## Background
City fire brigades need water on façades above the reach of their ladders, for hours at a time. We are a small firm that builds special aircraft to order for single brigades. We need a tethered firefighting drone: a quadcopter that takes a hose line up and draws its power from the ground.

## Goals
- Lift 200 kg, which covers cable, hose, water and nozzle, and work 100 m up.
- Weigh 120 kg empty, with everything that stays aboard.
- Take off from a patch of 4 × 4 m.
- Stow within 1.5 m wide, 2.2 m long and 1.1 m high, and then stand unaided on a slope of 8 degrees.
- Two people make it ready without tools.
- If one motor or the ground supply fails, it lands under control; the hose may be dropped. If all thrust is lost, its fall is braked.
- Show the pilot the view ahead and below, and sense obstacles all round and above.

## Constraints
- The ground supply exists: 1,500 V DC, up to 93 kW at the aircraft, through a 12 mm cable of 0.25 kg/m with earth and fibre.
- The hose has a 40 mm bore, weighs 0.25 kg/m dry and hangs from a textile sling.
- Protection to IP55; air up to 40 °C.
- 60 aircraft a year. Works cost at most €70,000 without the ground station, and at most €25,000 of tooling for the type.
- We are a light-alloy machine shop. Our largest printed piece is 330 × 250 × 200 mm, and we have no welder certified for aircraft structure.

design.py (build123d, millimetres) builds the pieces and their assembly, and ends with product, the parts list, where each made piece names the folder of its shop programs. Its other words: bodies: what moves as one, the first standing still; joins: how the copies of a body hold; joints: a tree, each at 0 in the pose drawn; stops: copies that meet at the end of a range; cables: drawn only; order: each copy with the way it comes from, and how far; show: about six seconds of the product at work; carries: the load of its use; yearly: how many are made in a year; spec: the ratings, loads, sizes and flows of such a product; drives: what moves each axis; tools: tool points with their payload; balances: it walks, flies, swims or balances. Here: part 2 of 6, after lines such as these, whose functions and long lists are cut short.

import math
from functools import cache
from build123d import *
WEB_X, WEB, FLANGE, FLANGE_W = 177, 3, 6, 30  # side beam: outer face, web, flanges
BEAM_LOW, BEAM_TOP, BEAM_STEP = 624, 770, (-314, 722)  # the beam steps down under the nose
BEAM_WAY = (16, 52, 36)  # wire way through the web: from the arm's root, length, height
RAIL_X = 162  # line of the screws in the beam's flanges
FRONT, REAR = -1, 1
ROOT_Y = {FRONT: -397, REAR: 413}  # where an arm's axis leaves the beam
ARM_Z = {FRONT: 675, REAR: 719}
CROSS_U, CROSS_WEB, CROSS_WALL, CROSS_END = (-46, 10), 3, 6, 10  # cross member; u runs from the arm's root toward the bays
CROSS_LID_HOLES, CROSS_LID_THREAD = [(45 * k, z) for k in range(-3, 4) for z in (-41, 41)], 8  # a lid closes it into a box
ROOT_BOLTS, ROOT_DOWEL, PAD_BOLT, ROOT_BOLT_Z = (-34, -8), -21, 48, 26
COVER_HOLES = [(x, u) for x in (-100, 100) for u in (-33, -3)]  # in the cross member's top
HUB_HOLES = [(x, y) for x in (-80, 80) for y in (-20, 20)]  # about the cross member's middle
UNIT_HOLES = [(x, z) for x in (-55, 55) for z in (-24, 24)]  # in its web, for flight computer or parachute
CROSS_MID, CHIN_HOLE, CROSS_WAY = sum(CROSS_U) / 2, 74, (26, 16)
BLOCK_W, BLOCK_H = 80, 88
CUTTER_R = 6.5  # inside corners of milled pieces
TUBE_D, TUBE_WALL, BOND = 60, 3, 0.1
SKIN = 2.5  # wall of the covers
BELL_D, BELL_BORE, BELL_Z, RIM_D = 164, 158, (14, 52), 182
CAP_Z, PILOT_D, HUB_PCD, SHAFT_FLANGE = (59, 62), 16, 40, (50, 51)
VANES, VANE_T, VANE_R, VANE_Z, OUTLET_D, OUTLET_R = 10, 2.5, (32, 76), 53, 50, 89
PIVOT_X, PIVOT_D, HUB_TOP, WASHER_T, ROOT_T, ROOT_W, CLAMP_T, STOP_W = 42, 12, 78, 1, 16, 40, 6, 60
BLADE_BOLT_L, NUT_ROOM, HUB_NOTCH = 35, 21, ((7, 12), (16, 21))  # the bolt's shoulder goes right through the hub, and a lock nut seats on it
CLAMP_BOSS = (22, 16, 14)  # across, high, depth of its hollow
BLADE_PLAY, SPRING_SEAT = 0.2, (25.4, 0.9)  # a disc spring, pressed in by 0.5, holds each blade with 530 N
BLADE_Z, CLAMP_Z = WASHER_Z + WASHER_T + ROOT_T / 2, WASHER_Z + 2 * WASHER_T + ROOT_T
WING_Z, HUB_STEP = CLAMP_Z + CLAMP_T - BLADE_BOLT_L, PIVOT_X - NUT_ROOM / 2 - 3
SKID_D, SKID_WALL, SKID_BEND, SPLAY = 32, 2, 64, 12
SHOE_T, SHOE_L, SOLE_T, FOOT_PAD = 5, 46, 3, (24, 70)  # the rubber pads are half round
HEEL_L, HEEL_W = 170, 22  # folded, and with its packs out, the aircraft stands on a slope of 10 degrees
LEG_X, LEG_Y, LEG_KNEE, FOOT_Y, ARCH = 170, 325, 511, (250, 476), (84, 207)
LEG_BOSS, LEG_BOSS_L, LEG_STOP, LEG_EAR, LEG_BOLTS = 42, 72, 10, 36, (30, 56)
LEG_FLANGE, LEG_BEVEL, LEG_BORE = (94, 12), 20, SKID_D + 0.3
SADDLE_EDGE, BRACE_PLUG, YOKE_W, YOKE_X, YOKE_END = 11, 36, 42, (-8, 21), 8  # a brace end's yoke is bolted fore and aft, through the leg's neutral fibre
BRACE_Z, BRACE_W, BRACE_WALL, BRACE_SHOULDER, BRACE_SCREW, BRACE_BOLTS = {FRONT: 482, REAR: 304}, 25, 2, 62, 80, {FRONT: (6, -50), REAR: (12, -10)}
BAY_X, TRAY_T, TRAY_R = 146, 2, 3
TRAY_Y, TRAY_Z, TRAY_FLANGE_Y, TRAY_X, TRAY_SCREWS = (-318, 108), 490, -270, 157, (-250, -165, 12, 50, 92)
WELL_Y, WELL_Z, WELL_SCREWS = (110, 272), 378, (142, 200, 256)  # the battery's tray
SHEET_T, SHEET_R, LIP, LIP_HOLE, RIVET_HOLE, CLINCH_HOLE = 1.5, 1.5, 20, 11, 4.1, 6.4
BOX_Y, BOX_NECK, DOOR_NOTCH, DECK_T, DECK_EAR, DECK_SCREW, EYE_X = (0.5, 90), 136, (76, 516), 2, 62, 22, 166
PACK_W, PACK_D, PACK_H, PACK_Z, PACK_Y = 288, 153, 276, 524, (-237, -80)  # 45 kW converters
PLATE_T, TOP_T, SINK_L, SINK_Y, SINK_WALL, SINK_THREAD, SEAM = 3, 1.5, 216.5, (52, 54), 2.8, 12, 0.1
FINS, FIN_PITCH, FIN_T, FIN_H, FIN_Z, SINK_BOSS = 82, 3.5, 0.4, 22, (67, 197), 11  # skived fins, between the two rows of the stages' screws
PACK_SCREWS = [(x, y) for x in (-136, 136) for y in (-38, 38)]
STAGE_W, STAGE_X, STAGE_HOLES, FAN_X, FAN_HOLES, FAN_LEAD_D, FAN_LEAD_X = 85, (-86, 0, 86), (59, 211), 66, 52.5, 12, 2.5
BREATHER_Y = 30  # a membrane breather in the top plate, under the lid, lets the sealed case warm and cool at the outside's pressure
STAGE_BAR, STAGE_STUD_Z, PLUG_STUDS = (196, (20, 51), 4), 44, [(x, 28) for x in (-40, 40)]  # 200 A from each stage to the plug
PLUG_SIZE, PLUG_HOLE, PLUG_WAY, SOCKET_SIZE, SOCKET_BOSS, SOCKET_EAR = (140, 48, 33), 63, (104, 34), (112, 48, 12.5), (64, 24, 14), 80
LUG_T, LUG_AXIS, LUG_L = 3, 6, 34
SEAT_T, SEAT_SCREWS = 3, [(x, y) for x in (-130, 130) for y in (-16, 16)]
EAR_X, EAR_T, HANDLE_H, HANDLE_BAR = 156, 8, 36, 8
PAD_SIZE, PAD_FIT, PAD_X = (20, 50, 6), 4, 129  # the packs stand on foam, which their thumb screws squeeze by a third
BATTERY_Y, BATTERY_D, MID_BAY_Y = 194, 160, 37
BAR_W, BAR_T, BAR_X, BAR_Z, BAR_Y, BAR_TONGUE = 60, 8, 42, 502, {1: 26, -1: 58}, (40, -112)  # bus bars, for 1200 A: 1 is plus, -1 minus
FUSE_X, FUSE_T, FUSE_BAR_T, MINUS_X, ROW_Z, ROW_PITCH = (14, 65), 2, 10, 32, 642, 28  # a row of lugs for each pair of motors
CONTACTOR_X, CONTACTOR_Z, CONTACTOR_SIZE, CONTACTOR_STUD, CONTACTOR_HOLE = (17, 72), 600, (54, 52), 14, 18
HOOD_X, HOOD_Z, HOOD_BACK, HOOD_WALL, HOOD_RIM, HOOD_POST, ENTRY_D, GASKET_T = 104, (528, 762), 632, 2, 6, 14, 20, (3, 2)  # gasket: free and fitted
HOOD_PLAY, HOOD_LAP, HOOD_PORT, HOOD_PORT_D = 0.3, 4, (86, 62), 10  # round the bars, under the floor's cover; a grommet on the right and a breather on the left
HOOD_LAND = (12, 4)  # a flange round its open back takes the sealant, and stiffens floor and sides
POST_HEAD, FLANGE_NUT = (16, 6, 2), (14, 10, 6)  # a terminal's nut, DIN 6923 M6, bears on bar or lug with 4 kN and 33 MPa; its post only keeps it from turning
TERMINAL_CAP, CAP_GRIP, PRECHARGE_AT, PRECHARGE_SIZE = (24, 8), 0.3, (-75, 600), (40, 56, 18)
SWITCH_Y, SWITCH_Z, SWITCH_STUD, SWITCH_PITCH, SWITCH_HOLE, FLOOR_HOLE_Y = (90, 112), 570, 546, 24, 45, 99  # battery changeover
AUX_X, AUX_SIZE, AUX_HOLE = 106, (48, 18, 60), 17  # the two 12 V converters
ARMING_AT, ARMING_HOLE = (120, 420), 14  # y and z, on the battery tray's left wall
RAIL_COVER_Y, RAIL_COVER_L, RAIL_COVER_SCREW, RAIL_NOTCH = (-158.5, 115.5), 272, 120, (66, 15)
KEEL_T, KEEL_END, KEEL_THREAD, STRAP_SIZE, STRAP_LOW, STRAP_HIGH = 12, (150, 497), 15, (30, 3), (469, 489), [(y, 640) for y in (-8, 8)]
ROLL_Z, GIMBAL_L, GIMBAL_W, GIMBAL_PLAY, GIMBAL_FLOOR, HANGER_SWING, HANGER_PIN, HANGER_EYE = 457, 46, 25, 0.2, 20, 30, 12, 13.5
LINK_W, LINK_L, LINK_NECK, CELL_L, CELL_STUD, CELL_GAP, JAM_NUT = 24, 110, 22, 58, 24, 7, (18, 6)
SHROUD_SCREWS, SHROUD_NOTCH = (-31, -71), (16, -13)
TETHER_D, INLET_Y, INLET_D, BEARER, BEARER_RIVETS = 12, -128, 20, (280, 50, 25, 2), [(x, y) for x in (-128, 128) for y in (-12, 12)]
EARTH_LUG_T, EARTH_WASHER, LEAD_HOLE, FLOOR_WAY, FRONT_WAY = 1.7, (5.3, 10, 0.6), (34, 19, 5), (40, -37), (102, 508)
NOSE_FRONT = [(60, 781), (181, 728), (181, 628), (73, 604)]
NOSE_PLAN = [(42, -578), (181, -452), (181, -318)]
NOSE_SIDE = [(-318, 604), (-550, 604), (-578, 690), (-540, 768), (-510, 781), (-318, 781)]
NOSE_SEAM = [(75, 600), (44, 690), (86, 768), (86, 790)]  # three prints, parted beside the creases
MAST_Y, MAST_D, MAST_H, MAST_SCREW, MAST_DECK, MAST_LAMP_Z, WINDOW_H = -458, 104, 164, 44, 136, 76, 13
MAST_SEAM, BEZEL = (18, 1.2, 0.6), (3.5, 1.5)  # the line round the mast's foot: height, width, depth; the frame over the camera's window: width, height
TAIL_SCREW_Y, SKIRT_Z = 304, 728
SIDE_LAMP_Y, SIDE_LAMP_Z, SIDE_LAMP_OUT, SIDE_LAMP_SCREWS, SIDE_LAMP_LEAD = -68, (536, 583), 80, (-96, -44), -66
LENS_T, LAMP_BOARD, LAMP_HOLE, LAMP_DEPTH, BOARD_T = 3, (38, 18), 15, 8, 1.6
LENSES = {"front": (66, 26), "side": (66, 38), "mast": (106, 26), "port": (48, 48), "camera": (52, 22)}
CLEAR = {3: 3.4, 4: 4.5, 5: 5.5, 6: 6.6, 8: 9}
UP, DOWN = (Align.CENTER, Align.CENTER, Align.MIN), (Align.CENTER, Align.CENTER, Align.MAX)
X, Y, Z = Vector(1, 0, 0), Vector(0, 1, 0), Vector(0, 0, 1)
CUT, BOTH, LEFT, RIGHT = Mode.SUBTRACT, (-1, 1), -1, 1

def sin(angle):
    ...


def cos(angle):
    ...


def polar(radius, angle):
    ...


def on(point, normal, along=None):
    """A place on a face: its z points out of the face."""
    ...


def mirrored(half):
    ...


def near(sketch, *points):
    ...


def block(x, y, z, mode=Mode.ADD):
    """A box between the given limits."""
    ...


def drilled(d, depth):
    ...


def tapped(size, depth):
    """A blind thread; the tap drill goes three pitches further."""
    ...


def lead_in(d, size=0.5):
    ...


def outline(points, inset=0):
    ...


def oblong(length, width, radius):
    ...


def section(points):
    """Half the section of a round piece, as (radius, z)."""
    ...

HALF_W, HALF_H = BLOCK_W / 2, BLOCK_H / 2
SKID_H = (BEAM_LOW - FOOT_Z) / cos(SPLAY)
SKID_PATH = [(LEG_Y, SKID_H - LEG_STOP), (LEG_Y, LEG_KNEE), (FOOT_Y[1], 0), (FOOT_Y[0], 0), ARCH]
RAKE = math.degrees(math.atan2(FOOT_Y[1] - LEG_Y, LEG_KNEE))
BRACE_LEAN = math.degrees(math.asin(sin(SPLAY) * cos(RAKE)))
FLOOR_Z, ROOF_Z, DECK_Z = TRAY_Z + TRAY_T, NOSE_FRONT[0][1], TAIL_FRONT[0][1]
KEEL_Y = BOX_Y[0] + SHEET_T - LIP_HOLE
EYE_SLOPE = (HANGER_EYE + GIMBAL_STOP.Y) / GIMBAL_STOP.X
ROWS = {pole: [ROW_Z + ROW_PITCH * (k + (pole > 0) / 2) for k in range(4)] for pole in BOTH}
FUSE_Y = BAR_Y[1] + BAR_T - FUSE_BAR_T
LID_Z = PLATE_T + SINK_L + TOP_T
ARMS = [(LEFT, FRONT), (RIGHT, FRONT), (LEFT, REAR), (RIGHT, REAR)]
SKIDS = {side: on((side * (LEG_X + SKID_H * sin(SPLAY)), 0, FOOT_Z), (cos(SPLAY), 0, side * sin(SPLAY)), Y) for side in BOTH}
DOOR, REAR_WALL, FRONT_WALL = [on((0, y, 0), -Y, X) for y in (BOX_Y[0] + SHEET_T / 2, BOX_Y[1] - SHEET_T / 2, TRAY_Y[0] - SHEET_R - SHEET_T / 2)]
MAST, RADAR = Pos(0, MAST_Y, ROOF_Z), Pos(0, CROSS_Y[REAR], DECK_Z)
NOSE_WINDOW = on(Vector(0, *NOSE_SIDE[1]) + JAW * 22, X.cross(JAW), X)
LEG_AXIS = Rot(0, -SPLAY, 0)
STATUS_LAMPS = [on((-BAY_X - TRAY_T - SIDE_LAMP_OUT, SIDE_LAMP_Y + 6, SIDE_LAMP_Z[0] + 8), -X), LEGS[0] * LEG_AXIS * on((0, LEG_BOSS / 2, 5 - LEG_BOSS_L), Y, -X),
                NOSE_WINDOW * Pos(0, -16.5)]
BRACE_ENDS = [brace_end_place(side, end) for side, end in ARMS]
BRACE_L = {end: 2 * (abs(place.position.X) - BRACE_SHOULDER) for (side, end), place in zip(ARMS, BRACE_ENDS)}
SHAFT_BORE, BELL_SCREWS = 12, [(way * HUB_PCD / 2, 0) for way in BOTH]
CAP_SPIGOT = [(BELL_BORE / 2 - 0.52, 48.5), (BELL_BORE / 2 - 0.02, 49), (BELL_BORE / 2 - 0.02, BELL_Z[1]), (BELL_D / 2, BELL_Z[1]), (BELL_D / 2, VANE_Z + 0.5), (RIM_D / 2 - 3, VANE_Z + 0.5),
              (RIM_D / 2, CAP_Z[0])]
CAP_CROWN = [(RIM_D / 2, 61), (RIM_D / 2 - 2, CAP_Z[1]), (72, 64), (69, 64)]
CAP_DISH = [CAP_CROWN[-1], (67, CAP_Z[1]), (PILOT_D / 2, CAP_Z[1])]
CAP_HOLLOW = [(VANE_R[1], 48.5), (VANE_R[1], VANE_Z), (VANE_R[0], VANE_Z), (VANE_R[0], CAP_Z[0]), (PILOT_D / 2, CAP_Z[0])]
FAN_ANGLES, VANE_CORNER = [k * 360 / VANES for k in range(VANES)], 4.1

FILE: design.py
def fan_pocket():
    """The room between two vanes, about the x axis."""
    half = 180 / VANES
    with BuildSketch() as pocket:
        Polygon((0, 0), polar(RIM_D, -half), polar(RIM_D, half), align=None)
        offset(amount=-VANE_T / 2, kind=Kind.INTERSECTION)
        Circle(VANE_R[1], mode=Mode.INTERSECT)
        Circle(SHAFT_FLANGE[0] / 2 + 1, mode=CUT)
        fillet(pocket.vertices().filter_by(lambda corner: abs(corner.Y) > 1), VANE_CORNER)
    return pocket.sketch


def make_rotor_cap():
    with BuildPart() as cap:
        revolve(section(CAP_SPIGOT + CAP_CROWN + CAP_DISH[1:] + CAP_HOLLOW[::-1]))
        with BuildSketch(Plane.XY.offset(VANE_Z)):
            with PolarLocations(0, VANES):
                add(fan_pocket())
            with PolarLocations(OUTLET_R, VANES):
                Circle(OUTLET_D / 2)
        extrude(amount=CAP_Z[0] - VANE_Z, mode=CUT)
        with PolarLocations(HUB_PCD / 2, 4, 45):
            Hole(CLEAR[6] / 2)
        with Locations((-PIVOT_X, 0), (PIVOT_X, 0)):  # room for the nuts of the blade bolts, and a key's way to the motor's screws
            Hole(NUT_ROOM / 2)
        with Locations(*BELL_SCREWS):
            Hole(CLEAR[5] / 2)
    return cap.part


def hub_outline():
    stop = PIVOT_X - ROOT_W / 2
    with BuildSketch() as plan:
        Polygon(*mirrored([(stop, -STOP_W / 2), (PIVOT_X + 20, -15), (PIVOT_X + 20, 15), (stop, STOP_W / 2)]), align=None)
        fillet([v for v in plan.vertices() if abs(v.X) > PIVOT_X], 17)
    return plan.sketch


def hub_notches():
    (neck, floor), (mouth, step) = HUB_NOTCH
    half = [(neck, floor), (neck, step), (mouth, step), (mouth, STOP_W)]
    with BuildSketch() as notches:
        Polygon(*mirrored(half), align=None)
        fillet(near(notches, *mirrored([half[0], half[2]])), CUTTER_R)
        mirror(about=Plane.XZ)
    return notches.sketch


def make_blade_hub():
    with BuildPart() as hub:
        extrude(Pos(0, 0, CAP_Z[1]) * hub_outline(), HUB_TOP - CAP_Z[1])
        with Locations((0, 0, HUB_TOP)):  # the folded blades stop on this block
            Box(2 * PIVOT_X - ROOT_W, STOP_W, CLAMP_Z - HUB_TOP, align=UP)
        extrude(hub_notches(), CLAMP_Z, dir=Z, mode=CUT)
        for way in BOTH:
            block((way * HUB_STEP, way * 2 * PIVOT_X), (-STOP_W, STOP_W), (CAP_Z[1], WING_Z), CUT)
        Hole(PILOT_D / 2)
        with Locations(on((0, 0, CAP_Z[1]), -Z)):
            lead_in(PILOT_D)
        with Locations(*[on((x, y, CAP_Z[1]), -Z) for x, y in BELL_SCREWS]):  # the heads of the bell's screws clock the hub
            drilled(8.8, 6)
        with PolarLocations(HUB_PCD / 2, 4, 45):
            Hole(CLEAR[6] / 2)
        with Locations((-PIVOT_X, 0, HUB_TOP), (PIVOT_X, 0, HUB_TOP)):
            drilled(PIVOT_D, HUB_TOP - WING_Z)
            drilled(*SPRING_SEAT)
    return hub.part


def make_blade_clamp():
    with BuildPart() as clamp:
        extrude(hub_outline(), CLAMP_T)
        extrude(hub_notches(), CLAMP_T, dir=Z, mode=CUT)
        Cylinder(CLAMP_BOSS[0] / 2, CLAMP_T + CLAMP_BOSS[1], align=UP)
        with Locations(on((0, 0, 0), -Z)):
            drilled(PILOT_D, CLAMP_BOSS[2])
        with PolarLocations(HUB_PCD / 2, 4, 45):
            Hole(CLEAR[6] / 2)
        with Locations((-PIVOT_X, 0), (PIVOT_X, 0)):
            Hole(PIVOT_D / 2)
    return clamp.part


# Frame
BEAM_Y = (ROOT_Y[FRONT] + CROSS_U[0] - 1, ROOT_Y[REAR] - CROSS_U[0] + 1)
BEAM_SECTION = [(WEB_X, BEAM_LOW), (WEB_X, BEAM_TOP), (WEB_X - FLANGE_W, BEAM_TOP), (WEB_X - FLANGE_W, BEAM_TOP - FLANGE), (WEB_X - WEB, BEAM_TOP - FLANGE),
                (WEB_X - WEB, BEAM_LOW + FLANGE), (WEB_X - FLANGE_W, BEAM_LOW + FLANGE), (WEB_X - FLANGE_W, BEAM_LOW)]
RAIL_COVER_SCREWS = [y + way * RAIL_COVER_SCREW for y in RAIL_COVER_Y for way in BOTH]
DECK_HOLES = [(EAR_X, MID_BAY_Y + way * DECK_SCREW) for way in BOTH]
BEAM_TOP_HOLES = [(EAR_X, y) for y in (*PACK_Y, BATTERY_Y)] + [(RAIL_X, y) for y in (*RAIL_COVER_SCREWS, TAIL_SCREW_Y)] + DECK_HOLES
BEAM_LOW_HOLES = {side: [(TRAY_X, y) for y in TRAY_SCREWS + WELL_SCREWS] + [(RAIL_X, y) for y in SIDE_LAMP_SCREWS if side == LEFT] for side in BOTH}
LEAD_HOLES = (SIDE_LAMP_LEAD, ARMING_AT[0])  # in the left beam's lower flange
LEG_HOLES = [end * LEG_Y + way * LEG_EAR for end in BOTH for way in BOTH]


def make_side_beam(side):
    with BuildPart() as beam:
        with BuildSketch(Plane.XZ.offset(-BEAM_Y[1])):
            Polygon(*BEAM_SECTION, align=None)
        extrude(amount=BEAM_Y[1] - BEAM_Y[0])
        with BuildSketch(Plane.YZ.offset(WEB_X)):
            with Locations(BEAM_STEP):
                RectangleRounded(200, 100, 12, align=(Align.MAX, Align.MIN))
            for end in BOTH:  # wire ways into the forks
                with Locations((ROOT_Y[end] - end * BEAM_WAY[0], ARM_Z[end])):
                    RectangleRounded(*BEAM_WAY[1:], CUTTER_R)
                for way in BOTH:
                    with Locations(*[(ROOT_Y[end] - end * u, ARM_Z[end] + way * ROOT_BOLT_Z) for u in (*ROOT_BOLTS, PAD_BOLT)]):
                        Circle(CLEAR[8] / 2)
                    with Locations((ROOT_Y[end] - end * ROOT_DOWEL, ARM_Z[end] + way * ROOT_BOLT_Z)):
                        Circle(4.1)
            with Locations(*[(KEEL_Y + y, z) for y, z in STRAP_HIGH]):
                Circle(CLEAR[6] / 2)
        extrude(amount=-FLANGE_W, mode=CUT)
        with Locations(*[(x, y, BEAM_TOP) for x, y in BEAM_TOP_HOLES], *[(x, y, BEAM_LOW + FLANGE) for x, y in BEAM_LOW_HOLES[side]]):
            drilled(5, FLANGE)
        with Locations(*[(RAIL_X, y, BEAM_LOW + FLANGE) for y in LEG_HOLES], (EYE_X, MID_BAY_Y, BEAM_TOP)):
            drilled(CLEAR[8], FLANGE)
        if side == LEFT:
            with Locations(*[(RAIL_X, y, BEAM_LOW + FLANGE) for y in LEAD_HOLES]):
                drilled(CLEAR[8], FLANGE)
            mirror(beam.part, Plane.YZ, mode=Mode.REPLACE)
    return beam.part


def make_left_beam():
    return make_side_beam(LEFT)


def make_right_beam():
    return make_side_beam(RIGHT)


def make_cross_member():
    half = WEB_X - WEB
    with BuildPart() as member:
        block((-half, half), CROSS_U, (-HALF_H, HALF_H))
        with BuildSketch(Plane.XZ.offset(-CROSS_U[1])):
            RectangleRounded(2 * (half - CROSS_END), BLOCK_H - 2 * CROSS_WALL, CUTTER_R)
        extrude(amount=CROSS_U[1] - CROSS_U[0] - CROSS_WEB, mode=CUT)
        block((-half, half), (-10, CROSS_U[1]), (-17, 17), CUT)  # the arm's wires pass the ends
        with BuildSketch(Plane.XZ):
            with GridLocations(2 * CROSS_WAY[0], 0, 2, 1):  # for the leads of the unit on its web
                Circle(CROSS_WAY[1] / 2)
            with Locations(*UNIT_HOLES):
                Circle(CLEAR[5] / 2)
        extrude(amount=-CROSS_U[0], mode=CUT)
        for side in BOTH:
            with Locations(*[on((side * half, u, way * ROOT_BOLT_Z), X * side) for u in ROOT_BOLTS for way in BOTH]):
                drilled(CLEAR[8], CROSS_END)
            with Locations(*[on((side * half, ROOT_DOWEL, way * ROOT_BOLT_Z), X * side) for way in BOTH]):
                drilled(8.1, CROSS_END)
        with Locations(*[(x, u, HALF_H) for x, u in COVER_HOLES], *[(side * CHIN_HOLE, CROSS_MID, CROSS_WALL - HALF_H) for side in BOTH]):
            drilled(5, CROSS_WALL)
        with Locations(*[(x, CROSS_MID + y, HALF_H) for x, y in HUB_HOLES]):
            drilled(3, CROSS_WALL)
        with Locations(*[on((x, CROSS_U[1], z), Y) for x, z in CROSS_LID_HOLES]):
            tapped(3, CROSS_LID_THREAD)
    return member.part


def make_plate(shape, holes, thickness):
    """A flat piece; its holes are (x, y, diameter)."""
    with BuildPart() as plate:
        with BuildSketch():
            add(shape)
            for x, y, d in holes:
                with Locations((x, y)):
                    Circle(d / 2, mode=CUT)
        extrude(amount=thickness)
    return plate.part


def make_cross_lid():
    return make_plate(oblong(2 * BAY_X, BLOCK_H + 4, 3), [(x, z, CLEAR[3]) for x, z in CROSS_LID_HOLES], SHEET_T)


# The lips of a sheet: where the bend starts, the angle at which it points outward, its length, the way it is turned, its holes and their size
WEB_EDGE, WEB_LOW, WEB_TOP, FRONT_EDGE, FRONT_LOW = BAY_X - SHEET_R - SHEET_T, FLOOR_Z + SHEET_R + SHEET_T, BEAM_TOP - SHEET_R - SHEET_T, BAY_X + TRAY_T - SHEET_R, TRAY_Z + SHEET_R
BOX_OUTLINE = [(WEB_EDGE, WEB_LOW), (WEB_EDGE, BEAM_LOW - 4), (BOX_NECK, BEAM_LOW + 3), (BOX_NECK, WEB_TOP)]
LONG_LIP = (2 * BOX_NECK, (-124, -62, 0, 62, 124))


def box_lips(way, d):
    return [((side * WEB_EDGE, 559), 90 - 90 * side, 118, way, (-44, 0, 44), d) for side in BOTH] + [((0, WEB_TOP), 90, LONG_LIP[0], way, LONG_LIP[1], d)]


DOOR_LIPS = box_lips(-1, CLINCH_HOLE) + [((side * 111, WEB_LOW), 270, 62, 1, (-19, 19), CLEAR[6]) for side in BOTH]
REAR_LIPS = box_lips(1, RIVET_HOLE) + [((0, WEB_LOW), 270, LONG_LIP[0], 1, LONG_LIP[1], RIVET_HOLE)]
FRONT_LIPS = [((side * FRONT_EDGE, 541), 90 - 90 * side, 88, -1, (-32, 0, 32), RIVET_HOLE) for side in BOTH] + [((0, FRONT_LOW), 270, LONG_LIP[0], -1, LONG_LIP[1], RIVET_HOLE)]
HOOD_SCREWS = [(side * FUSE_X[1], z) for side in BOTH for z in ROWS[1][::3]]
CONTACTOR_HOLES = [(x, CONTACTOR_Z + way * CONTACTOR_HOLE) for x in CONTACTOR_X for way in BOTH]


def lip_holes(place, lips):
    """The holes of these lips, on their outer faces."""
    return [place * Pos(start) * Rot(0, 0, angle) * on((SHEET_R + SHEET_T, y, way * (LIP_HOLE - SHEET_T / 2)), X) for start, angle, length, way, holes, d in lips for y in holes]


def make_pan(web, lips):
    out, low = SHEET_R + SHEET_T, -SHEET_T / 2
    with BuildSketch() as bend:
        Polygon((-1, low), (out, low), (out, low + LIP), (SHEET_R, low + LIP), (SHEET_R, -low), (-1, -low), align=None)
        fillet(near(bend, (out, low)), out)
        fillet(near(bend, (SHEET_R, -low)), SHEET_R)
    with BuildPart() as pan:
        extrude(web, SHEET_T / 2, both=True)
        for lip in lips:
            start, angle, length, way, holes, d = lip
            extrude(Pos(start) * Rot(0, 0, angle) * Rot(90 * way, 0, 0) * bend.sketch, length / 2, both=True)
            with Locations(*lip_holes(Location(), [lip])):
                drilled(d, SHEET_T)
    return pan.part


def door_web():
    return outline(mirrored([DOOR_NOTCH, (DOOR_NOTCH[0], WEB_LOW), *BOX_OUTLINE]))


def rear_web():
    with BuildSketch() as web:
        Polygon(*mirrored(BOX_OUTLINE), align=None)
        with Locations(*[(pole * BAR_X, SWITCH_STUD) for pole in BOTH]):  # the changeover's terminals
            RectangleRounded(52, 28, 4, mode=CUT)
        for d, places in ((CLEAR[5], CONTACTOR_HOLES), (CLEAR[4], HOOD_SCREWS), (14, [(0, BAR_Z + 12)])):
            with Locations(*places):
                Circle(d / 2, mode=CUT)
    return web.sketch


def front_web():
    with BuildSketch() as web:
        Polygon(*mirrored([(FRONT_EDGE, FRONT_LOW), (FRONT_EDGE, 592), (FRONT_EDGE - 10, 602)]), align=None)
        with Locations((-90, 556), (90, 556)):  # two rows of slots
            with GridLocations(22, 32, 4, 2):
                SlotOverall(22, 9, rotation=90, mode=CUT)
        with Locations(FRONT_WAY):
            RectangleRounded(*LEAD_HOLE, mode=CUT)
    return web.sketch


def make_bay_door():
    return make_pan(door_web(), DOOR_LIPS)


def make_rear_bulkhead():
    return make_pan(rear_web(), REAR_LIPS)


def make_front_bulkhead():
    return make_pan(front_web(), FRONT_LIPS)


def make_bay_deck():
    half = [(BAY_X, BOX_Y[0] - 1), *[(x, MID_BAY_Y + way * DECK_EAR / 2) for way in BOTH for x in (BAY_X, WEB_X - 0.5)[::-way]], (BAY_X, BOX_Y[1] + 1)]
    holes = [(side * x, y, d) for side in BOTH for x, y, d in [(EYE_X, MID_BAY_Y, CLEAR[8]), *[(*place, CLEAR[5]) for place in DECK_HOLES]]]
    holes += [(x, y, d) for x in LONG_LIP[1] for y, d in ((BOX_Y[0] + LIP_HOLE, CLEAR[5]), (BOX_Y[1] - LIP_HOLE, RIVET_HOLE))]
    with BuildSketch() as plan:
        Polygon(*mirrored(half), align=None)
        fillet(plan.vertices(), 2)
    return make_plate(plan.sketch, holes, DECK_T)


def hat_section(floor):
    """A tray's section: floor, walls, and flanges under the beams."""
    outside, flange = BAY_X + TRAY_T, BEAM_LOW - TRAY_T
    with BuildSketch() as hat:
        Polygon(*mirrored([(outside, floor), (outside, flange), (WEB_X, flange), (WEB_X, BEAM_LOW), (BAY_X, BEAM_LOW), (BAY_X, floor + TRAY_T)]), align=None)
        fillet(near(hat, *mirrored([(outside, floor), (BAY_X, BEAM_LOW)])), TRAY_R + TRAY_T)
        fillet(near(hat, *mirrored([(BAY_X, floor + TRAY_T), (outside, flange)])), TRAY_R)
    return hat.sketch


def wall_holes(place, lips, d):
    return [(hole.position.X, hole.position.Y, hole.position.Z, d) for hole in lip_holes(place, lips)]


KEEL_SCREWS = [hole.position.X for hole in lip_holes(DOOR, DOOR_LIPS[3:])]
UNIT_FEET = [way * SWITCH_HOLE for way in BOTH] + [side * AUX_X + way * AUX_HOLE for side in BOTH for way in BOTH]

TRAY_HOLES = ([(x, y + dy, CLEAR[4]) for y in PACK_Y for x, dy in SEAT_SCREWS] + [(x, KEEL_Y, CLEAR[6]) for x in KEEL_SCREWS] + [(0, KEEL_Y, CLEAR[5]), (0, INLET_Y, INLET_D + 0.5)]
              + [(x, INLET_Y + y, RIVET_HOLE) for x, y in BEARER_RIVETS] + [(x, FLOOR_HOLE_Y, CLEAR[5]) for x in UNIT_FEET]
              + [(x, y, d) for x, y, z, d in wall_holes(REAR_WALL, REAR_LIPS[3:], RIVET_HOLE) + wall_holes(FRONT_WALL, FRONT_LIPS[2:], RIVET_HOLE)])
TRAY_WALL_HOLES = wall_holes(DOOR, DOOR_LIPS[:2], CLEAR[5]) + wall_holes(REAR_WALL, REAR_LIPS[:2], RIVET_HOLE) + wall_holes(FRONT_WALL, FRONT_LIPS[:2], RIVET_HOLE)
TRAY_VENTS = [(way * x, y, width, length, 8) for way in BOTH for x, y, width, length in ((68, -282, 108, 28), (68, -182, 108, 48), (96, -37, 56, 26))] + [(*FLOOR_WAY, *LEAD_HOLE)]
TRAY_WINDOWS = [(y, 556, 62, 76) for y in (-264, -186)]  # y, z, length, height
TRAY_CORNER_Z = 604
WELL_WINDOWS = [(sum(WELL_Y) / 2, z, 104, 60) for z in (486, 566)]
WELL_VENTS = [(way * 66, sum(WELL_Y) / 2, 96, 104, 8) for way in BOTH]  # x, y, width, length, corner
WELL_PINS = [(0, BATTERY_Y + way * 50, 12) for way in BOTH]  # the battery's feet drop into these


def make_tray(span, floor, holes, vents, windows, flange_holes, side_holes):
    with BuildPart() as tray:
        extrude(Plane.XZ.offset(-span[1]) * hat_section(floor), span[1] - span[0], dir=-Y)
        if span[0] < TRAY_FLANGE_Y:  # the flanges end before the leg sockets
            block((-WEB_X, WEB_X), (span[0], TRAY_FLANGE_Y), (TRAY_CORNER_Z, BEAM_LOW), CUT)
        with BuildSketch(Plane.XY.offset(floor)):
            for x, y, d in holes:
                with Locations((x, y)):
                    Circle(d / 2)
            for x, y, *size in vents:
                with Locations((x, y)):
                    RectangleRounded(*size)
        extrude(amount=TRAY_T, mode=CUT)
        with BuildSketch(Plane.YZ):
            for y, z, length, height in windows:
                with Locations((y, z)):
                    RectangleRounded(length, height, 8)
        extrude(amount=WEB_X, both=True, mode=CUT)
        for x, y, d in flange_holes:
            with Locations((x, y, BEAM_LOW)):
                drilled(d, TRAY_T)
        for x, y, z, d in side_holes:
            with Locations(on((math.copysign(BAY_X, x), y, z), (-x, 0, 0))):
                drilled(d, TRAY_T)
    return tray.part


TRAY_FLANGE_HOLES = [(side * TRAY_X, y, CLEAR[5]) for side in BOTH for y in TRAY_SCREWS]
SIDE_LAMP_HOLES = [(-RAIL_X, y, CLEAR[5]) for y in SIDE_LAMP_SCREWS] + [(-RAIL_X, SIDE_LAMP_LEAD, CLEAR[8])]
WELL_FLANGE_HOLES = [(side * TRAY_X, y, CLEAR[5]) for side in BOTH for y in WELL_SCREWS]
ARMING_LEAD = [(-RAIL_X, ARMING_AT[0], CLEAR[8])]
ARMING_HOLES = [(-BAY_X, ARMING_AT[0], ARMING_AT[1] + way * ARMING_HOLE, CLEAR[3]) for way in BOTH]


def make_converter_tray():
    return make_tray(TRAY_Y, TRAY_Z, TRAY_HOLES, TRAY_VENTS, TRAY_WINDOWS, TRAY_FLANGE_HOLES + SIDE_LAMP_HOLES, TRAY_WALL_HOLES)


def make_battery_tray():
    return make_tray(WELL_Y, WELL_Z, WELL_PINS, WELL_VENTS, WELL_WINDOWS, WELL_FLANGE_HOLES + ARMING_LEAD, ARMING_HOLES)


# Landing gear
def make_leg_socket():
    with BuildPart() as socket:
        with Locations(LEG_AXIS * Pos(0, 0, 10)):
            Box(LEG_BOSS, LEG_FLANGE[0], LEG_BOSS_L + 10, align=DOWN)
        split(bisect_by=Plane.XY, keep=Keep.BOTTOM)
        for way in BOTH:  # leaves two ears
            block((-50, 50), (way * LEG_BOSS / 2, way * 60), (-100, -LEG_FLANGE[1]), CUT)
        with BuildSketch(Plane(LEG_AXIS * Pos(0, 0, -LEG_BEVEL))):
            Rectangle(70, LEG_BOSS + 1)
            Rectangle(LEG_BOSS + 2, LEG_BOSS + 2, rotation=45, mode=CUT)
        extrude(amount=-LEG_BOSS_L, mode=CUT)
        with Locations(LEG_AXIS * on((0, 0, -LEG_BOSS_L), -Z)):
            drilled(LEG_BORE, LEG_BOSS_L - LEG_STOP)
            lead_in(LEG_BORE, 1)
        with Locations(*[LEG_AXIS * on((0, 0, -depth), Y) for depth in LEG_BOLTS]):
            Hole(CLEAR[6] / 2)
        with Locations(*[(RAIL_X - LEG_X, way * LEG_EAR) for way in BOTH]):
            drilled(CLEAR[8], LEG_FLANGE[1])
    return socket.part


def skid_holes(side):
    """Diameters, and places on the tube's axis with z along the hole."""
    braces = [(CLEAR[6], SKIDS[side].inverse() * place * on((0, 0, z), Y)) for (s, end), place in zip(ARMS, BRACE_ENDS) if s == side for z in BRACE_BOLTS[end]]
    return [(CLEAR[6], on((end * LEG_Y, SKID_H - depth, 0), X)) for end in BOTH for depth in LEG_BOLTS] + braces


def make_skid(side):
    with BuildPart() as skid:
        with BuildLine() as path:
            FilletPolyline(*mirrored(SKID_PATH), radius=SKID_BEND)
        with BuildSketch(Plane(origin=(*SKID_PATH[0], 0), z_dir=Y)):
            Circle(SKID_D / 2)
            Circle(SKID_D / 2 - SKID_WALL, mode=CUT)
        sweep(path=path.line)
        for d, place in skid_holes(side):
            with Locations(place):
                Cylinder(d / 2, SKID_D + 8, mode=CUT)
    return skid.part


def make_left_skid():
    return make_skid(LEFT)


def make_right_skid():
    return make_skid(RIGHT)


SHOE_CENTRE = (FOOT_Y[1] - SKID_BEND * cos(45 - RAKE / 2) / sin(45 - RAKE / 2), SKID_BEND)
SOLE = -SKID_BEND - SKID_D / 2 - SOLE_T


def half_round(width):
    with BuildSketch() as shape:
        Circle(width / 2)
        Rectangle(width, width, align=(Align.MIN, Align.CENTER), mode=CUT)
    return shape.sketch


def make_shoe(heel):
    """A shoe round the outside of the foot's bend, with a flat sole for the pad; its origin is the bend's centre."""
    toe = FOOT_PAD[1] - SHOE_L
    with BuildPart() as shoe:
        block((-SHOE_L, toe), (SOLE, SOLE + 14), (-FOOT_PAD[0] / 2, FOOT_PAD[0] / 2))
        if heel:
            with BuildSketch():
                Polygon((toe, SOLE), (heel, SOLE), (heel, SOLE + 5), polar(SKID_BEND + SKID_D / 2, -32), (toe, -SKID_BEND), align=None)
            extrude(amount=HEEL_W / 2, both=True)
        Torus(SKID_BEND, SKID_D / 2 + 1.5, mode=CUT)
        with Locations(on((0, -SKID_BEND, 0), X)):
            drilled(SKID_D + 3, SHOE_L)
        with BuildSketch(Plane.YZ) as shell:
            with Locations((-SKID_BEND, 0)):
                Circle(SKID_D / 2 + SHOE_T)
                Circle(SKID_D / 2 + BOND, mode=CUT)
            with Locations((-SKID_BEND - 1, 0)):
                Rectangle(60, 60, align=(Align.MIN, Align.CENTER), mode=CUT)
        revolve(shell.sketch, Axis.Z, 62)
        extrude(shell.sketch, SHOE_L, dir=-X)
        block((-SHOE_L, toe), (SOLE - SHOE_T, SOLE), (-SKID_D, SKID_D), CUT)
        if heel:  # it clears the floor by 1
            extrude(Plane.YZ.offset(toe + 1) * Pos(SOLE, 0) * half_round(HEEL_W), heel - toe - 1, dir=X)
    return shoe.part


def make_skid_shoe():
    return make_shoe(0)


def make_heel_shoe():
    return make_shoe(HEEL_L)


def make_brace_end(end):
    half, plug, lean = BRACE_W / 2, BRACE_W / 2 - BRACE_WALL - BOND, Rot(0, 0, BRACE_LEAN)
    upper, lower = [tuple((lean * Pos(BRACE_SHOULDER, y)).position)[:2] for y in (half, -half)]
    high, low = BRACE_BOLTS[end][0] + YOKE_END, BRACE_BOLTS[end][1] - YOKE_END
    with BuildPart() as fitting:
        with BuildSketch(Plane.XZ):
            if end == FRONT:
                with BuildLine():
                    Polyline((24, low), (SADDLE_EDGE, low), (SADDLE_EDGE, high), upper, lower)
                    ThreePointArc(lower, (40, -20), (24, low))  # gusset
                make_face()
            else:
                Polygon((SADDLE_EDGE, low), (YOKE_X[1], low), lower, upper, (YOKE_X[1], high), (SADDLE_EDGE, high), align=None)
        extrude(amount=half, both=True)
        with BuildSketch(Plane.XZ) as spigot:
            with Locations(lean * Pos(BRACE_SHOULDER, 0)):
                Rectangle(BRACE_PLUG, 2 * plug, align=(Align.MIN, Align.CENTER))
            chamfer(spigot.vertices().sort_by(Axis.X)[2:], 1)
        extrude(amount=plug, both=True)
        with BuildSketch(Plane.XZ) as yoke:
            with Locations((sum(YOKE_X) / 2, sum(BRACE_BOLTS[end]) / 2)):
                Rectangle(YOKE_X[1] - YOKE_X[0], BRACE_BOLTS[end][0] - BRACE_BOLTS[end][1] + 2 * YOKE_END)
            fillet(yoke.vertices().group_by(Axis.X)[0], YOKE_END - 1)
            with Locations(*[(0, z) for z in BRACE_BOLTS[end]]):
                Circle(CLEAR[6] / 2, mode=CUT)
        extrude(amount=YOKE_W / 2, both=True)
        with BuildSketch():  # the leg, and its way in
            with Locations((-SKID_D / 2, 0)):
                SlotCenterToCenter(SKID_D, SKID_D + 2 * BOND)
        extrude(amount=100, both=True, mode=CUT)
        with Locations(Rot(0, -BRACE_LEAN, 0) * on((BRACE_SCREW, 0, -plug), -Z)):
            tapped(5, 10)
    return fitting.part


def make_front_brace_end():
    return make_brace_end(FRONT)


def make_rear_brace_end():
    return make_brace_end(REAR)


def make_brace(end):
    with BuildPart() as brace:
        with BuildSketch(Plane.YZ):
            Rectangle(BRACE_W, BRACE_W)
            Rectangle(BRACE_W - 2 * BRACE_WALL, BRACE_W - 2 * BRACE_WALL, mode=CUT)
        extrude(amount=BRACE_L[end])
        with Locations(*[on((x, 0, -BRACE_W / 2), -Z) for x in brace_holes(end)]):
            drilled(CLEAR[5], BRACE_WALL)
    return brace.part


def brace_holes(end):
    return BRACE_SCREW - BRACE_SHOULDER, BRACE_L[end] - BRACE_SCREW + BRACE_SHOULDER


def make_front_brace():
    return make_brace(FRONT)


def make_rear_brace():
    return make_brace(REAR)


# Belly: keel, gimbal and hanger
def make_keel_plate():
    """Its origin lies on the roll pin, and its y points up."""
    (knee, ear), floor = (KEEL_END[0], KEEL_END[1] - ROLL_Z), TRAY_Z - ROLL_Z
    low = EYE_SLOPE * knee - HANGER_EYE
    with BuildPart() as keel:
        with BuildSketch():
            Polygon((0, -HANGER_EYE), *mirrored([(knee, low), (WEB_X, low), (WEB_X, ear), (knee + ear - floor, ear), (knee, floor)]), align=None)
            Circle(HANGER_PIN / 2 + 0.05, mode=CUT)
        extrude(amount=KEEL_T / 2, both=True)
        with Locations(*[on((x, floor, 0), Y) for x in KEEL_SCREWS], *[on((side * WEB_X, z - ROLL_Z, 0), X * side) for side in BOTH for z in STRAP_LOW]):
            tapped(6, KEEL_THREAD)
        with Locations(on((0, floor, 0), Y)):
            tapped(5, 10)
    return keel.part


def make_keel_strap():
    low, high = STRAP_LOW[0] - 9, STRAP_HIGH[0][1] + 9
    return make_plate(Pos(0, (low + high) / 2) * oblong(STRAP_SIZE[0], high - low, 5), [(x, z, CLEAR[6]) for x, z in STRAP_HIGH + [(0, z) for z in STRAP_LOW]], STRAP_SIZE[1])


GIMBAL_Z, GIMBAL_SLOT = (-GIMBAL_L - HANGER_PIN - 1, HANGER_PIN + 1), KEEL_T / 2 + GIMBAL_PLAY


def make_gimbal_block():
    """The floors of its two slots end the swing."""
    half = (-GIMBAL_W / 2, GIMBAL_W / 2)
    with BuildPart() as gimbal:
        block(half, half, GIMBAL_Z)
        block(half, (-GIMBAL_SLOT, GIMBAL_SLOT), (-GIMBAL_FLOOR, GIMBAL_Z[1]), CUT)
        block((-GIMBAL_SLOT, GIMBAL_SLOT), half, (GIMBAL_Z[0], GIMBAL_FLOOR - GIMBAL_L), CUT)
        with Locations(on((0, 0, 0), Y), on((0, 0, -GIMBAL_L), X)):
            Hole(HANGER_PIN / 2 + 0.05)
    return gimbal.part


def make_hanger_link():
    half = [(LINK_W / 2, -LINK_L), (LINK_W / 2, -LINK_NECK), (LINK_W, 0), (LINK_W, HANGER_EYE - EYE_SLOPE * LINK_W)]
    with BuildPart() as link:
        with BuildSketch(Plane.YZ) as side:
            Polygon(*half, (0, HANGER_EYE), *mirrored(half)[4:], align=None)
            fillet(near(side, *mirrored(half[1:3])), 10)
            Circle(HANGER_PIN / 2 + 0.05, mode=CUT)
        extrude(amount=LINK_W / 2, both=True)
        for way in BOTH:
            block((way * KEEL_T / 2, way * LINK_W), (-LINK_W, LINK_W), (-LINK_NECK, HANGER_EYE), CUT)
        with Locations(on((0, 0, -LINK_L), -Z)):
            tapped(12, CELL_STUD - 3)
        with Locations(*[on((-LINK_W / 2, 0, z), -X) for z in SHROUD_SCREWS]):
            tapped(5, 10)
    return link.part


def make_tether_bearer():
    length, width, height, wall = BEARER
    with BuildPart() as bearer:
        Box(length, width, height, align=UP)
        with Locations((0, 0, wall)):
            Box(length, width - 2 * wall, height, align=UP, mode=CUT)
            drilled(INLET_D + 0.5, wall)
            with Locations(*BEARER_RIVETS):
                drilled(RIVET_HOLE, wall)
    return bearer.part


CAMERA_AT, CAMERA_ARM_Z, BULGE_X, BULGE_Z = (-122, 0, -204), -112, 106, -96
SHROUD = [(10, 86, 60, 26), (-76, 80, 58, 26), (-131, 66, 54, 24), (-158, 40, 38, 14), (-166, 35, 35, 10), (-252, 35, 35, 10)]  # z, half widths, corner


def shroud_form(wall):
    with BuildPart() as form:
        loft([Pos(0, 0, z) * oblong(2 * (a - wall), 2 * (b - wall), r - wall) for z, a, b, r in SHROUD], ruled=True)
    return form.part


def make_hanger_shroud():
    with BuildPart() as shroud:
        for wall, mode in ((0, Mode.ADD), (SKIN, CUT)):
            add(shroud_form(wall), mode=mode)
            block((58 - 4 * wall, BULGE_X - wall), (wall - 32, 32 - wall), (BULGE_Z - 32 + wall, BULGE_Z + 32 - wall), mode)  # bulge for the load cell's amplifier
        block((-BULGE_X, BULGE_X), (-SHROUD_NOTCH[0], SHROUD_NOTCH[0]), (SHROUD_NOTCH[1], SHROUD[0][0]), CUT)  # the keel enters these as the hanger rolls
        for height, out in zip(SHROUD_SCREWS, (82, 79)):
            with Locations(on((-out, 0, height), -X)):
                Cylinder(8, out - LINK_W / 2, align=DOWN)
            with Locations(on((-90, 0, height), -X)):
                drilled(11, 90 - LINK_W / 2 - 4)
                drilled(CLEAR[5], 90)
        with Locations(on((-90, 0, CAMERA_ARM_Z), -X)):  # the camera's lead
            drilled(14, 30)
    return shroud.part


def make_camera_pod():  # a print of its own, bonded to the shroud
    x, y, z = CAMERA_AT
    with BuildPart() as pod:
        add(shroud_form(-SKIN))
        block((x, -60), (-24, 24), (CAMERA_ARM_Z - 19, CAMERA_ARM_Z + 26), Mode.INTERSECT)  # bonding flange
        for wall, mode in ((0, Mode.ADD), (SKIN, CUT)):
            with BuildSketch(Plane.XY.offset(z)):
                with Locations((x, y)):
                    RectangleRounded(50 - 2 * wall, 50 - 2 * wall, 14 - wall)
            extrude(amount=88 - wall, mode=mode)
            block((x - 10 + wall, -60), (wall - 15, 15 - wall), (CAMERA_ARM_Z - 16 + wall, CAMERA_ARM_Z + 16 - wall), mode)  # arm
        with Locations(on((x + 24, 0, z + 6), X)):  # stay
            Cylinder(3.5, -x - 24 - 34, align=UP)
        add(shroud_form(-BOND), mode=CUT)
    return pod.part


# Power: converters, seats and bus bars
def sink_section():
    """Half of the case, without its fins: a base, and two walls with a lip at the seam and a boss for the end plates' screws."""
    half, (inner, outer), (x, y) = PACK_W / 2, SINK_Y, PACK_SCREWS[-1]
    wall, r = half - SINK_WALL, SINK_BOSS / 2
    return mirrored([(half, outer), (half, SEAM / 2), (wall - 2, SEAM / 2), (wall - 2, 4), (wall, 6), (wall, y - r), (x - r, y - r), (x - r, y + r), (wall, y + r), (wall, inner)])


def make_converter_sink():
    with BuildPart() as sink:
        with BuildSketch():
            Polygon(*sink_section(), align=None)
        extrude(amount=SINK_L)
        with Locations((0, SINK_Y[1], FIN_Z[0])), GridLocations(FIN_PITCH, 0, FINS, 1):
            Box(FIN_T, FIN_H, FIN_Z[1] - FIN_Z[0], align=(Align.CENTER, Align.MIN, Align.MIN))
        with Locations(*[on((x, y, z), way) for x, y in PACK_SCREWS if y > 0 for z, way in ((0, -Z), (SINK_L, Z))]):
            tapped(5, SINK_THREAD)
        with Locations(*[on((x, SINK_Y[1], z - PLATE_T), Y) for x in STAGE_X for z in STAGE_HOLES]):
            drilled(CLEAR[5], SINK_Y[1] - SINK_Y[0])
    return sink.part


def make_converter_plate(foot):
    with BuildPart() as plate:
        with BuildSketch():
            RectangleRounded(PACK_W, 2 * SINK_Y[1], 2)
            with Locations(*PACK_SCREWS):
                Circle(CLEAR[5] / 2, mode=CUT)
            if foot:
                RectangleRounded(*PLUG_WAY, 6, mode=CUT)
                with Locations((-PLUG_HOLE, 0), (PLUG_HOLE, 0)):
                    Circle(CLEAR[5] / 2, mode=CUT)
            else:
                Circle(FAN_LEAD_D / 2, mode=CUT)
                with Locations((0, BREATHER_Y)):
                    Circle(HOOD_PORT_D / 2, mode=CUT)
        extrude(amount=PLATE_T if foot else TOP_T)
    return plate.part


def make_converter_foot():
    return make_converter_plate(True)


def make_converter_top():
    return make_converter_plate(False)


STAGE_BAR_HOLES = PLUG_STUDS + [(x, STAGE_STUD_Z) for x in STAGE_X]


def make_stage_bar():
    length, (low, high), thickness = STAGE_BAR
    return make_plate(Pos(0, (low + high) / 2) * oblong(length, high - low, 4), [(x, z, CLEAR[6]) for x, z in STAGE_BAR_HOLES], thickness)


GRILLE = [(16, 110), (25, 104), (34, 94), (43, 78), (52, 52)]  # slots: y and length
FAN_SCREWS = [(side * (FAN_X + way * FAN_HOLES), side * way * FAN_HOLES) for side in BOTH for way in BOTH]


def handle_outline():
    with BuildSketch() as bow:
        Polygon(*mirrored([(82, -1), (68, HANDLE_H)]), align=None)
        fillet(bow.vertices().group_by(Axis.Y)[-1], 12)
        Polygon(*mirrored([(140, -1), (134, 7)]), align=None)  # its feet run out to the end walls
        Polygon(*mirrored([(66, -1), (58, HANDLE_H - HANDLE_BAR)]), align=None, mode=CUT)
    return bow.sketch


def make_converter_lid():
    """A plenum: the fans under it blow down along the fins."""
    ear = BEAM_TOP - PACK_Z
    with BuildPart() as lid:
        with BuildSketch(Plane.XY.offset(LID_Z)):
            RectangleRounded(PACK_W, PACK_D, 8)
        extrude(amount=PACK_H - LID_Z)
        chamfer(lid.edges().group_by(Axis.Z)[-1], 2.5)
        with BuildSketch(Plane.XY.offset(LID_Z)):
            RectangleRounded(PACK_W - 2 * SKIN, PACK_D - 2 * SKIN, 6)
            with Locations(*PACK_SCREWS):
                Circle(7.5, mode=CUT)
        extrude(amount=PACK_H - LID_Z - 3, mode=CUT)
        with Locations(*[(x, y, PACK_H) for x, y in PACK_SCREWS]):
            drilled(10.5, PACK_H - LID_Z - 4)
            drilled(CLEAR[5], PACK_H - LID_Z)
        with BuildSketch(Plane.XY.offset(PACK_H)):  # grilles
            for y, length in GRILLE:
                with GridLocations(2 * FAN_X, 2 * y, 2, 2):
                    SlotOverall(length, 6.5)
            with Locations(*FAN_SCREWS):
                Circle(CLEAR[5] / 2)
        extrude(amount=-3, mode=CUT)
        extrude(Plane.XZ * Pos(0, PACK_H) * handle_outline(), 12, both=True)
        for side in BOTH:
            block((side * (PACK_W / 2 - 1), side * (EAR_X + 8)), (-18, 18), (ear, ear + EAR_T))
            with Locations((side * EAR_X, 0, ear + EAR_T)):
                drilled(CLEAR[5], EAR_T)
    return lid.part


def make_converter_seat():
    bed = BAR_Z - FLOOR_Z
    with BuildPart() as seat:
        extrude(oblong(2 * PAD_X + 22, PAD_SIZE[1], 3), SEAT_T)
        for side in BOTH:
            with Locations((side * PAD_X, 0)):
                Box(22, PAD_SIZE[1], PACK_Z - PAD_FIT - FLOOR_Z, align=UP)
            with Locations((side * BAR_X, -17), (side * BAR_X, 17)):  # the bars lie on ribs, and water runs out between them
                Box(BAR_W - 4, 8, bed, align=UP)
            with Locations((side * BAR_X, 0, SEAT_T)):  # room for the terminal's cap
                drilled(TERMINAL_CAP[0] + 1, SEAT_T)
            with Locations((side * SOCKET_EAR, 0)):
                Box(14, 16, bed + BAR_T, align=UP)
            with Locations((side * SOCKET_EAR, 0, bed + BAR_T)):
                drilled(3.3, 12)
        with Locations(*[on((x, y, 0), -Z) for x, y in SEAT_SCREWS]):
            drilled(3.3, 14)
    return seat.part


BAR_START, BAR_BEND, BAR_NECK = PACK_Y[0] - 24, 20, 562
BAR_HEAD = {1: [(72, BAR_NECK), (84, 574), (84, CONTACTOR_Z - 2), (5, CONTACTOR_Z - 2), (5, 574), (12, BAR_NECK)],
            -1: [(-12, BAR_NECK), (-12, HOOD_BACK), (42, HOOD_BACK), (42, ROWS[-1][-1] + 10), (-42, ROWS[-1][-1] + 10), (-42, 666), (-72, 636), (-72, BAR_NECK)]}
SWITCH_STUDS = {pole: [(pole * BAR_X + way * SWITCH_PITCH / 2, SWITCH_STUD) for way in BOTH] for pole in BOTH}
CONTACTOR_STUDS = {way: [(x, CONTACTOR_Z + way * CONTACTOR_STUD) for x in CONTACTOR_X] for way in BOTH}
MINUS_STUDS, FUSE_STUDS, FUSE_POSTS = [[(side * x, z) for z in ROWS[pole] for side in BOTH] for pole, x in ((-1, MINUS_X), (1, FUSE_X[0]), (1, FUSE_X[1]))]
BAR_HOLES = {1: [(x, z, CLEAR[8]) for x, z in SWITCH_STUDS[1] + CONTACTOR_STUDS[-1]],
             -1: [(x, z, CLEAR[8]) for x, z in SWITCH_STUDS[-1]] + [(x, z, CLEAR[6]) for x, z in MINUS_STUDS]}


def bar_tongue(pole):
    """Ahead of the second socket a bar carries one converter's current only."""
    width, y = BAR_TONGUE
    return [(pole * BAR_X + x, y) for x, y in mirrored([(width / 2, BAR_START), (width / 2, y), (BAR_W / 2, y + 8)])]


def make_bus_bar(pole):
    y, start = BAR_Y[pole], BAR_TONGUE[1] + 8
    with BuildPart() as bar:
        with BuildSketch(Plane.YZ.offset(pole * BAR_X)) as side:
            Polygon((start, BAR_Z), (y + BAR_T, BAR_Z), (y + BAR_T, BAR_NECK), (y, BAR_NECK), (y, BAR_Z + BAR_T), (start, BAR_Z + BAR_T), align=None)
            fillet(near(side, (y + BAR_T, BAR_Z)), BAR_BEND + BAR_T)
            fillet(near(side, (y, BAR_Z + BAR_T)), BAR_BEND)
        extrude(amount=BAR_W / 2, both=True)
        extrude(Pos(0, 0, BAR_Z) * outline(bar_tongue(pole)), BAR_T, dir=Z)
        extrude(Plane.XZ.offset(-y) * outline(BAR_HEAD[pole]), BAR_T, dir=Y)
        with Locations(*[(pole * BAR_X, pack, BAR_Z + BAR_T) for pack in PACK_Y]):
            drilled(CLEAR[8], BAR_T)
        for x, z, d in BAR_HOLES[pole]:
            with Locations(on((x, y, z), -Y)):
                drilled(d, BAR_T)
    return bar.part


def make_plus_bar():
    return make_bus_bar(1)


def make_minus_bar():
    return make_bus_bar(-1)


def make_fuse_bar():
    half, low, top = FUSE_X[0] + 9, CONTACTOR_Z + 2, ROWS[1][-1] + 10
    shape = outline([(-8, low), (84, low), (84, low + 24), (half, HOOD_BACK), (half, top), (-half, top), (-half, HOOD_BACK)])
    return make_plate(shape, [(x, z, CLEAR[8]) for x, z in CONTACTOR_STUDS[1]] + [(x, z, 6) for x, z in FUSE_STUDS], FUSE_BAR_T)


HOOD_Y = (BOX_Y[0] + SHEET_T + GASKET_T[1], BOX_Y[1] - SHEET_T)
HOOD = on((0, HOOD_Y[0], 0), -Y, X)
POSTS_AT = [(x, FUSE_Y + LUG_T, z) for x, z in FUSE_POSTS] + [(x, BAR_Y[-1] + BAR_T, z) for x, z in MINUS_STUDS]
ENTRIES = [on((math.copysign(HOOD_X, x), y, z), (x, 0, 0)) for y, studs in ((FUSE_Y + LUG_AXIS, FUSE_POSTS), (BAR_Y[-1] - LUG_AXIS, MINUS_STUDS)) for x, z in studs]


HOOD_PORTS = {side: Pos(side * HOOD_PORT[0], HOOD_PORT[1], HOOD_Z[0] + HOOD_WALL) for side in BOTH}
PRECHARGE = on((PRECHARGE_AT[0], HOOD_Y[1], PRECHARGE_AT[1]), -Y, X)


def hood_rim():
    inner, low, top = HOOD_X - HOOD_WALL, HOOD_Z[0] + HOOD_WALL, HOOD_Z[1] - HOOD_RIM
    with BuildSketch() as rim:
        with Locations((0, (low + top) / 2)):
            Rectangle(2 * (inner + HOOD_RIM), top - low + 2 * HOOD_RIM)
            Rectangle(2 * inner, top - low, mode=CUT)
    return rim.sketch


def floor_gap(pole, grow):
    """The limits in x of the gap in a hood's floor, from the middle to beyond the bar."""
    return 0, pole * (BAR_X + BAR_W / 2 + grow)


def make_bus_hood(side):  # two prints, bonded on a rib
    """A box round all that is bare and live: it is bedded on the bulkhead, and seals on the door. Its z points forward, out of its rim."""
    inner, back, (low, top) = HOOD_X - HOOD_WALL, HOOD_Y[0] - HOOD_Y[1], HOOD_Z
    floor, land, (flats, height) = low + HOOD_WALL, HOOD_LAND[0], FLANGE_NUT[1:]
    with BuildPart() as hood:
        block((-HOOD_X, HOOD_X), HOOD_Z, (back, 0))
        block((-HOOD_X - land, HOOD_X + land), (low - land, HOOD_BACK + land), (back, back + HOOD_LAND[1]))
        block((-inner, inner), (floor, top - HOOD_WALL), (back + HOOD_WALL, 0), CUT)
        block((-inner, inner), (floor, HOOD_BACK), (back, 0), CUT)
        extrude(hood_rim(), HOOD_WALL, dir=-Z)
        block((-HOOD_WALL, HOOD_WALL), (top - HOOD_RIM, top), (back, 0))
        block((-HOOD_WALL, HOOD_WALL), (HOOD_BACK, top), (back, back + HOOD_RIM))
        for pole in BOTH:
            block(floor_gap(pole, HOOD_PLAY), (floor - HOOD_RIM, floor), (HOOD_Y[0] - BAR_Y[pole] - BAR_T - HOOD_PLAY, 0), CUT)
        for x, y, z in POSTS_AT:
            face = HOOD_Y[0] - y
            with Locations((x, z, face - POST_HEAD[2])):  # it ends behind the nut's flange
                Cylinder(HOOD_POST / 2, HOOD_Y[1] - y - POST_HEAD[2], align=DOWN)
                Cylinder(POST_HEAD[0] / 2, POST_HEAD[1], align=DOWN)
                drilled(7, 12)
            extrude(Pos(x, z) * hexagon(flats, face), -height, mode=CUT)
        with Locations(*[on((x, z, back), -Z) for x, z in HOOD_SCREWS]):
            drilled(3.3, 14)
        for d, places in ((ENTRY_D, ENTRIES), (HOOD_PORT_D, HOOD_PORTS.values())):
            with Locations(*[HOOD.inverse() * place for place in places]):
                drilled(d, HOOD_WALL)
        split(bisect_by=Plane.YZ, keep=Keep.TOP if side == RIGHT else Keep.BOTTOM)
    return hood.part


def make_hood_floor():
    """Fills the gap in the hood's floor ahead of the bars and between them, and is bedded in sealant on hood and bars. Drawn in its place."""
    floor, front, between = HOOD_Z[0] + HOOD_WALL, HOOD_Y[0], BAR_X - BAR_W / 2 - HOOD_PLAY
    with BuildPart() as cover:
        for pole in BOTH:
            for lap, heights in ((0, (HOOD_Z[0], floor)), (HOOD_LAP, (floor, floor + HOOD_WALL))):
                block(floor_gap(pole, lap), (front, BAR_Y[pole] - HOOD_PLAY), heights)
                block((0, pole * between), (front, BAR_Y[pole] + BAR_T + lap), heights)
            block(floor_gap(pole, 0), (front, front + HOOD_WALL), (floor - HOOD_RIM, floor))  # it makes up the hood's rim
    return cover.part


def make_left_hood():
    return make_bus_hood(LEFT)


def make_right_hood():
    return make_bus_hood(RIGHT)


# Covers
def faceted(front, plan, side, wall):
    """What the three outlines have in common, drawn in by wall."""
    views = (Plane.XZ, mirrored(front)), (Plane.XY, mirrored(plan)), (Plane.YZ, side)
    with BuildPart() as body:
        for (plane, points), mode in zip(views, (Mode.ADD, Mode.INTERSECT, Mode.INTERSECT)):
            extrude(plane * outline(points, wall), 1000, both=True, mode=mode)
    return body.part


def lens_outline(kind, grow):
    length, width = LENSES[kind]
    return oblong(length + 2 * grow, width + 2 * grow, (length / 2 if length == width else 5) + grow)


@cache
def lamp_well(kind, boards=(0,)):
    """The boss behind a lens, and the room in it: a rebate for the lens, and studs for the boards."""
    with BuildPart() as boss:
        extrude(Pos(0, 0, -1) * lens_outline(kind, 2.5), -LAMP_DEPTH - 10)
    with BuildPart() as room:
        extrude(Pos(0, 0, -LENS_T) * lens_outline(kind, 0.3), LENS_T + 6)
        extrude(lens_outline(kind, -2), -LAMP_DEPTH - 3)
        for x in boards:
            with Locations(*[(x + way * LAMP_HOLE, 0, -LAMP_DEPTH) for way in BOTH]):
                Cylinder(3, 3, align=DOWN, mode=CUT)
                Cylinder(1.15, 9, align=DOWN)
            with Locations((x, -5, 0)):
                Cylinder(3.5, LAMP_DEPTH + 14, align=DOWN)
    return boss.part, room.part


def seam_zone(grow):
    with BuildPart() as zone:
        extrude(Plane.XZ.offset(300) * outline(mirrored([(x + grow, z) for x, z in NOSE_SEAM])), 300, dir=-Y)
    return zone.part

@cache
def nose_shell():
    back, corner, rim = NOSE_PLAN[2][1], NOSE_PLAN[1][1], ARM_Z[FRONT] + HALF_H
    plan, side = [*NOSE_PLAN[:2], (NOSE_PLAN[2][0], back + 20)], [(back + 20, NOSE_SIDE[0][1]), *NOSE_SIDE[1:-1], (back + 20, ROOF_Z)]
    outside = faceted(NOSE_FRONT, NOSE_PLAN, NOSE_SIDE, 0)
    room, core = faceted(NOSE_FRONT, plan, side, SKIN), faceted(NOSE_FRONT, plan, side, 10)
    flanges = ((seam_zone(3) - seam_zone(-3)) & outside) - core  # the prints are bonded on these
    with BuildPart() as pillars:
        with Locations(*[(x, ROOT_Y[FRONT] + u, rim) for x, u in COVER_HOLES]):
            Cylinder(8, 70, align=UP)
        add(faceted(NOSE_FRONT, plan, side, 1), mode=Mode.INTERSECT)
    with BuildPart() as nose:
        add(outside)
        add(room, mode=CUT)
        add(flanges)
        block((-200, 200), (corner + 4, back), (590, rim + 4), CUT)  # open behind, for the frame
        add(pillars.part)
        for way in BOTH:  # upright wings ahead of the forks' roots
            with BuildSketch(Plane.XY.offset(NOSE_FRONT[2][1])):
                Polygon(*[(way * x, y) for x, y in ((176, -455), (210, -476), (211.5, -473.5), (178, -452.5))], align=None)
            extrude(amount=NOSE_FRONT[1][1] - NOSE_FRONT[2][1] - 4)
        with Locations(*[(x, ROOT_Y[FRONT] + u, ROOF_Z) for x, u in COVER_HOLES]):
            drilled(11, ROOF_Z - rim - 5)
            drilled(CLEAR[5], ROOF_Z - rim)
    return nose.part


MAST_SCREWS = [polar(MAST_SCREW, angle) for angle in (30, 150, 270)]


def make_nose_centre():
    with BuildPart() as nose:
        add(nose_shell())
        add(seam_zone(0), mode=Mode.INTERSECT)
        extrude(NOSE_WINDOW * Pos(0, 0, -1) * lens_outline("camera", 2.5), -26)  # socket for the pilot's camera
        with BuildSketch(Plane(NOSE_WINDOW * Pos(0, 0, -1))):  # its frame is open below, to shed water
            add(lens_outline("camera", 0.3 + BEZEL[0]))
            add(lens_outline("camera", 0.3), mode=CUT)
            with Locations((0, 5 - LENSES["camera"][1] / 2)):
                Rectangle(2 * LENSES["camera"][0], LENSES["camera"][1], align=(Align.CENTER, Align.MAX), mode=CUT)
        extrude(amount=1 + BEZEL[1])
        extrude(NOSE_WINDOW * lens_outline("camera", 0.3), -LENS_T, mode=CUT)
        extrude(NOSE_WINDOW * lens_outline("camera", -2), -24, mode=CUT)
        with Locations(NOSE_WINDOW):
            drilled(8, 30)
        with Locations(*[NOSE_WINDOW * Pos(way * x, y) for way in BOTH for x, y in ((57, -3), (50, -13))], STATUS_LAMPS[2]):  # drain holes, and the small lamp's lead
            drilled(4, 4)
        with Locations(*[MAST * Pos(x, y) for x, y in MAST_SCREWS]):
            drilled(CLEAR[4], SKIN)
        with Locations(MAST):
            drilled(44, SKIN)
        with Locations((0, MAST_Y - MAST_SCREW, NOSE_SIDE[0][1] + SKIN)):  # drain, and the driver's way to the mast
            drilled(14, SKIN)
    return nose.part
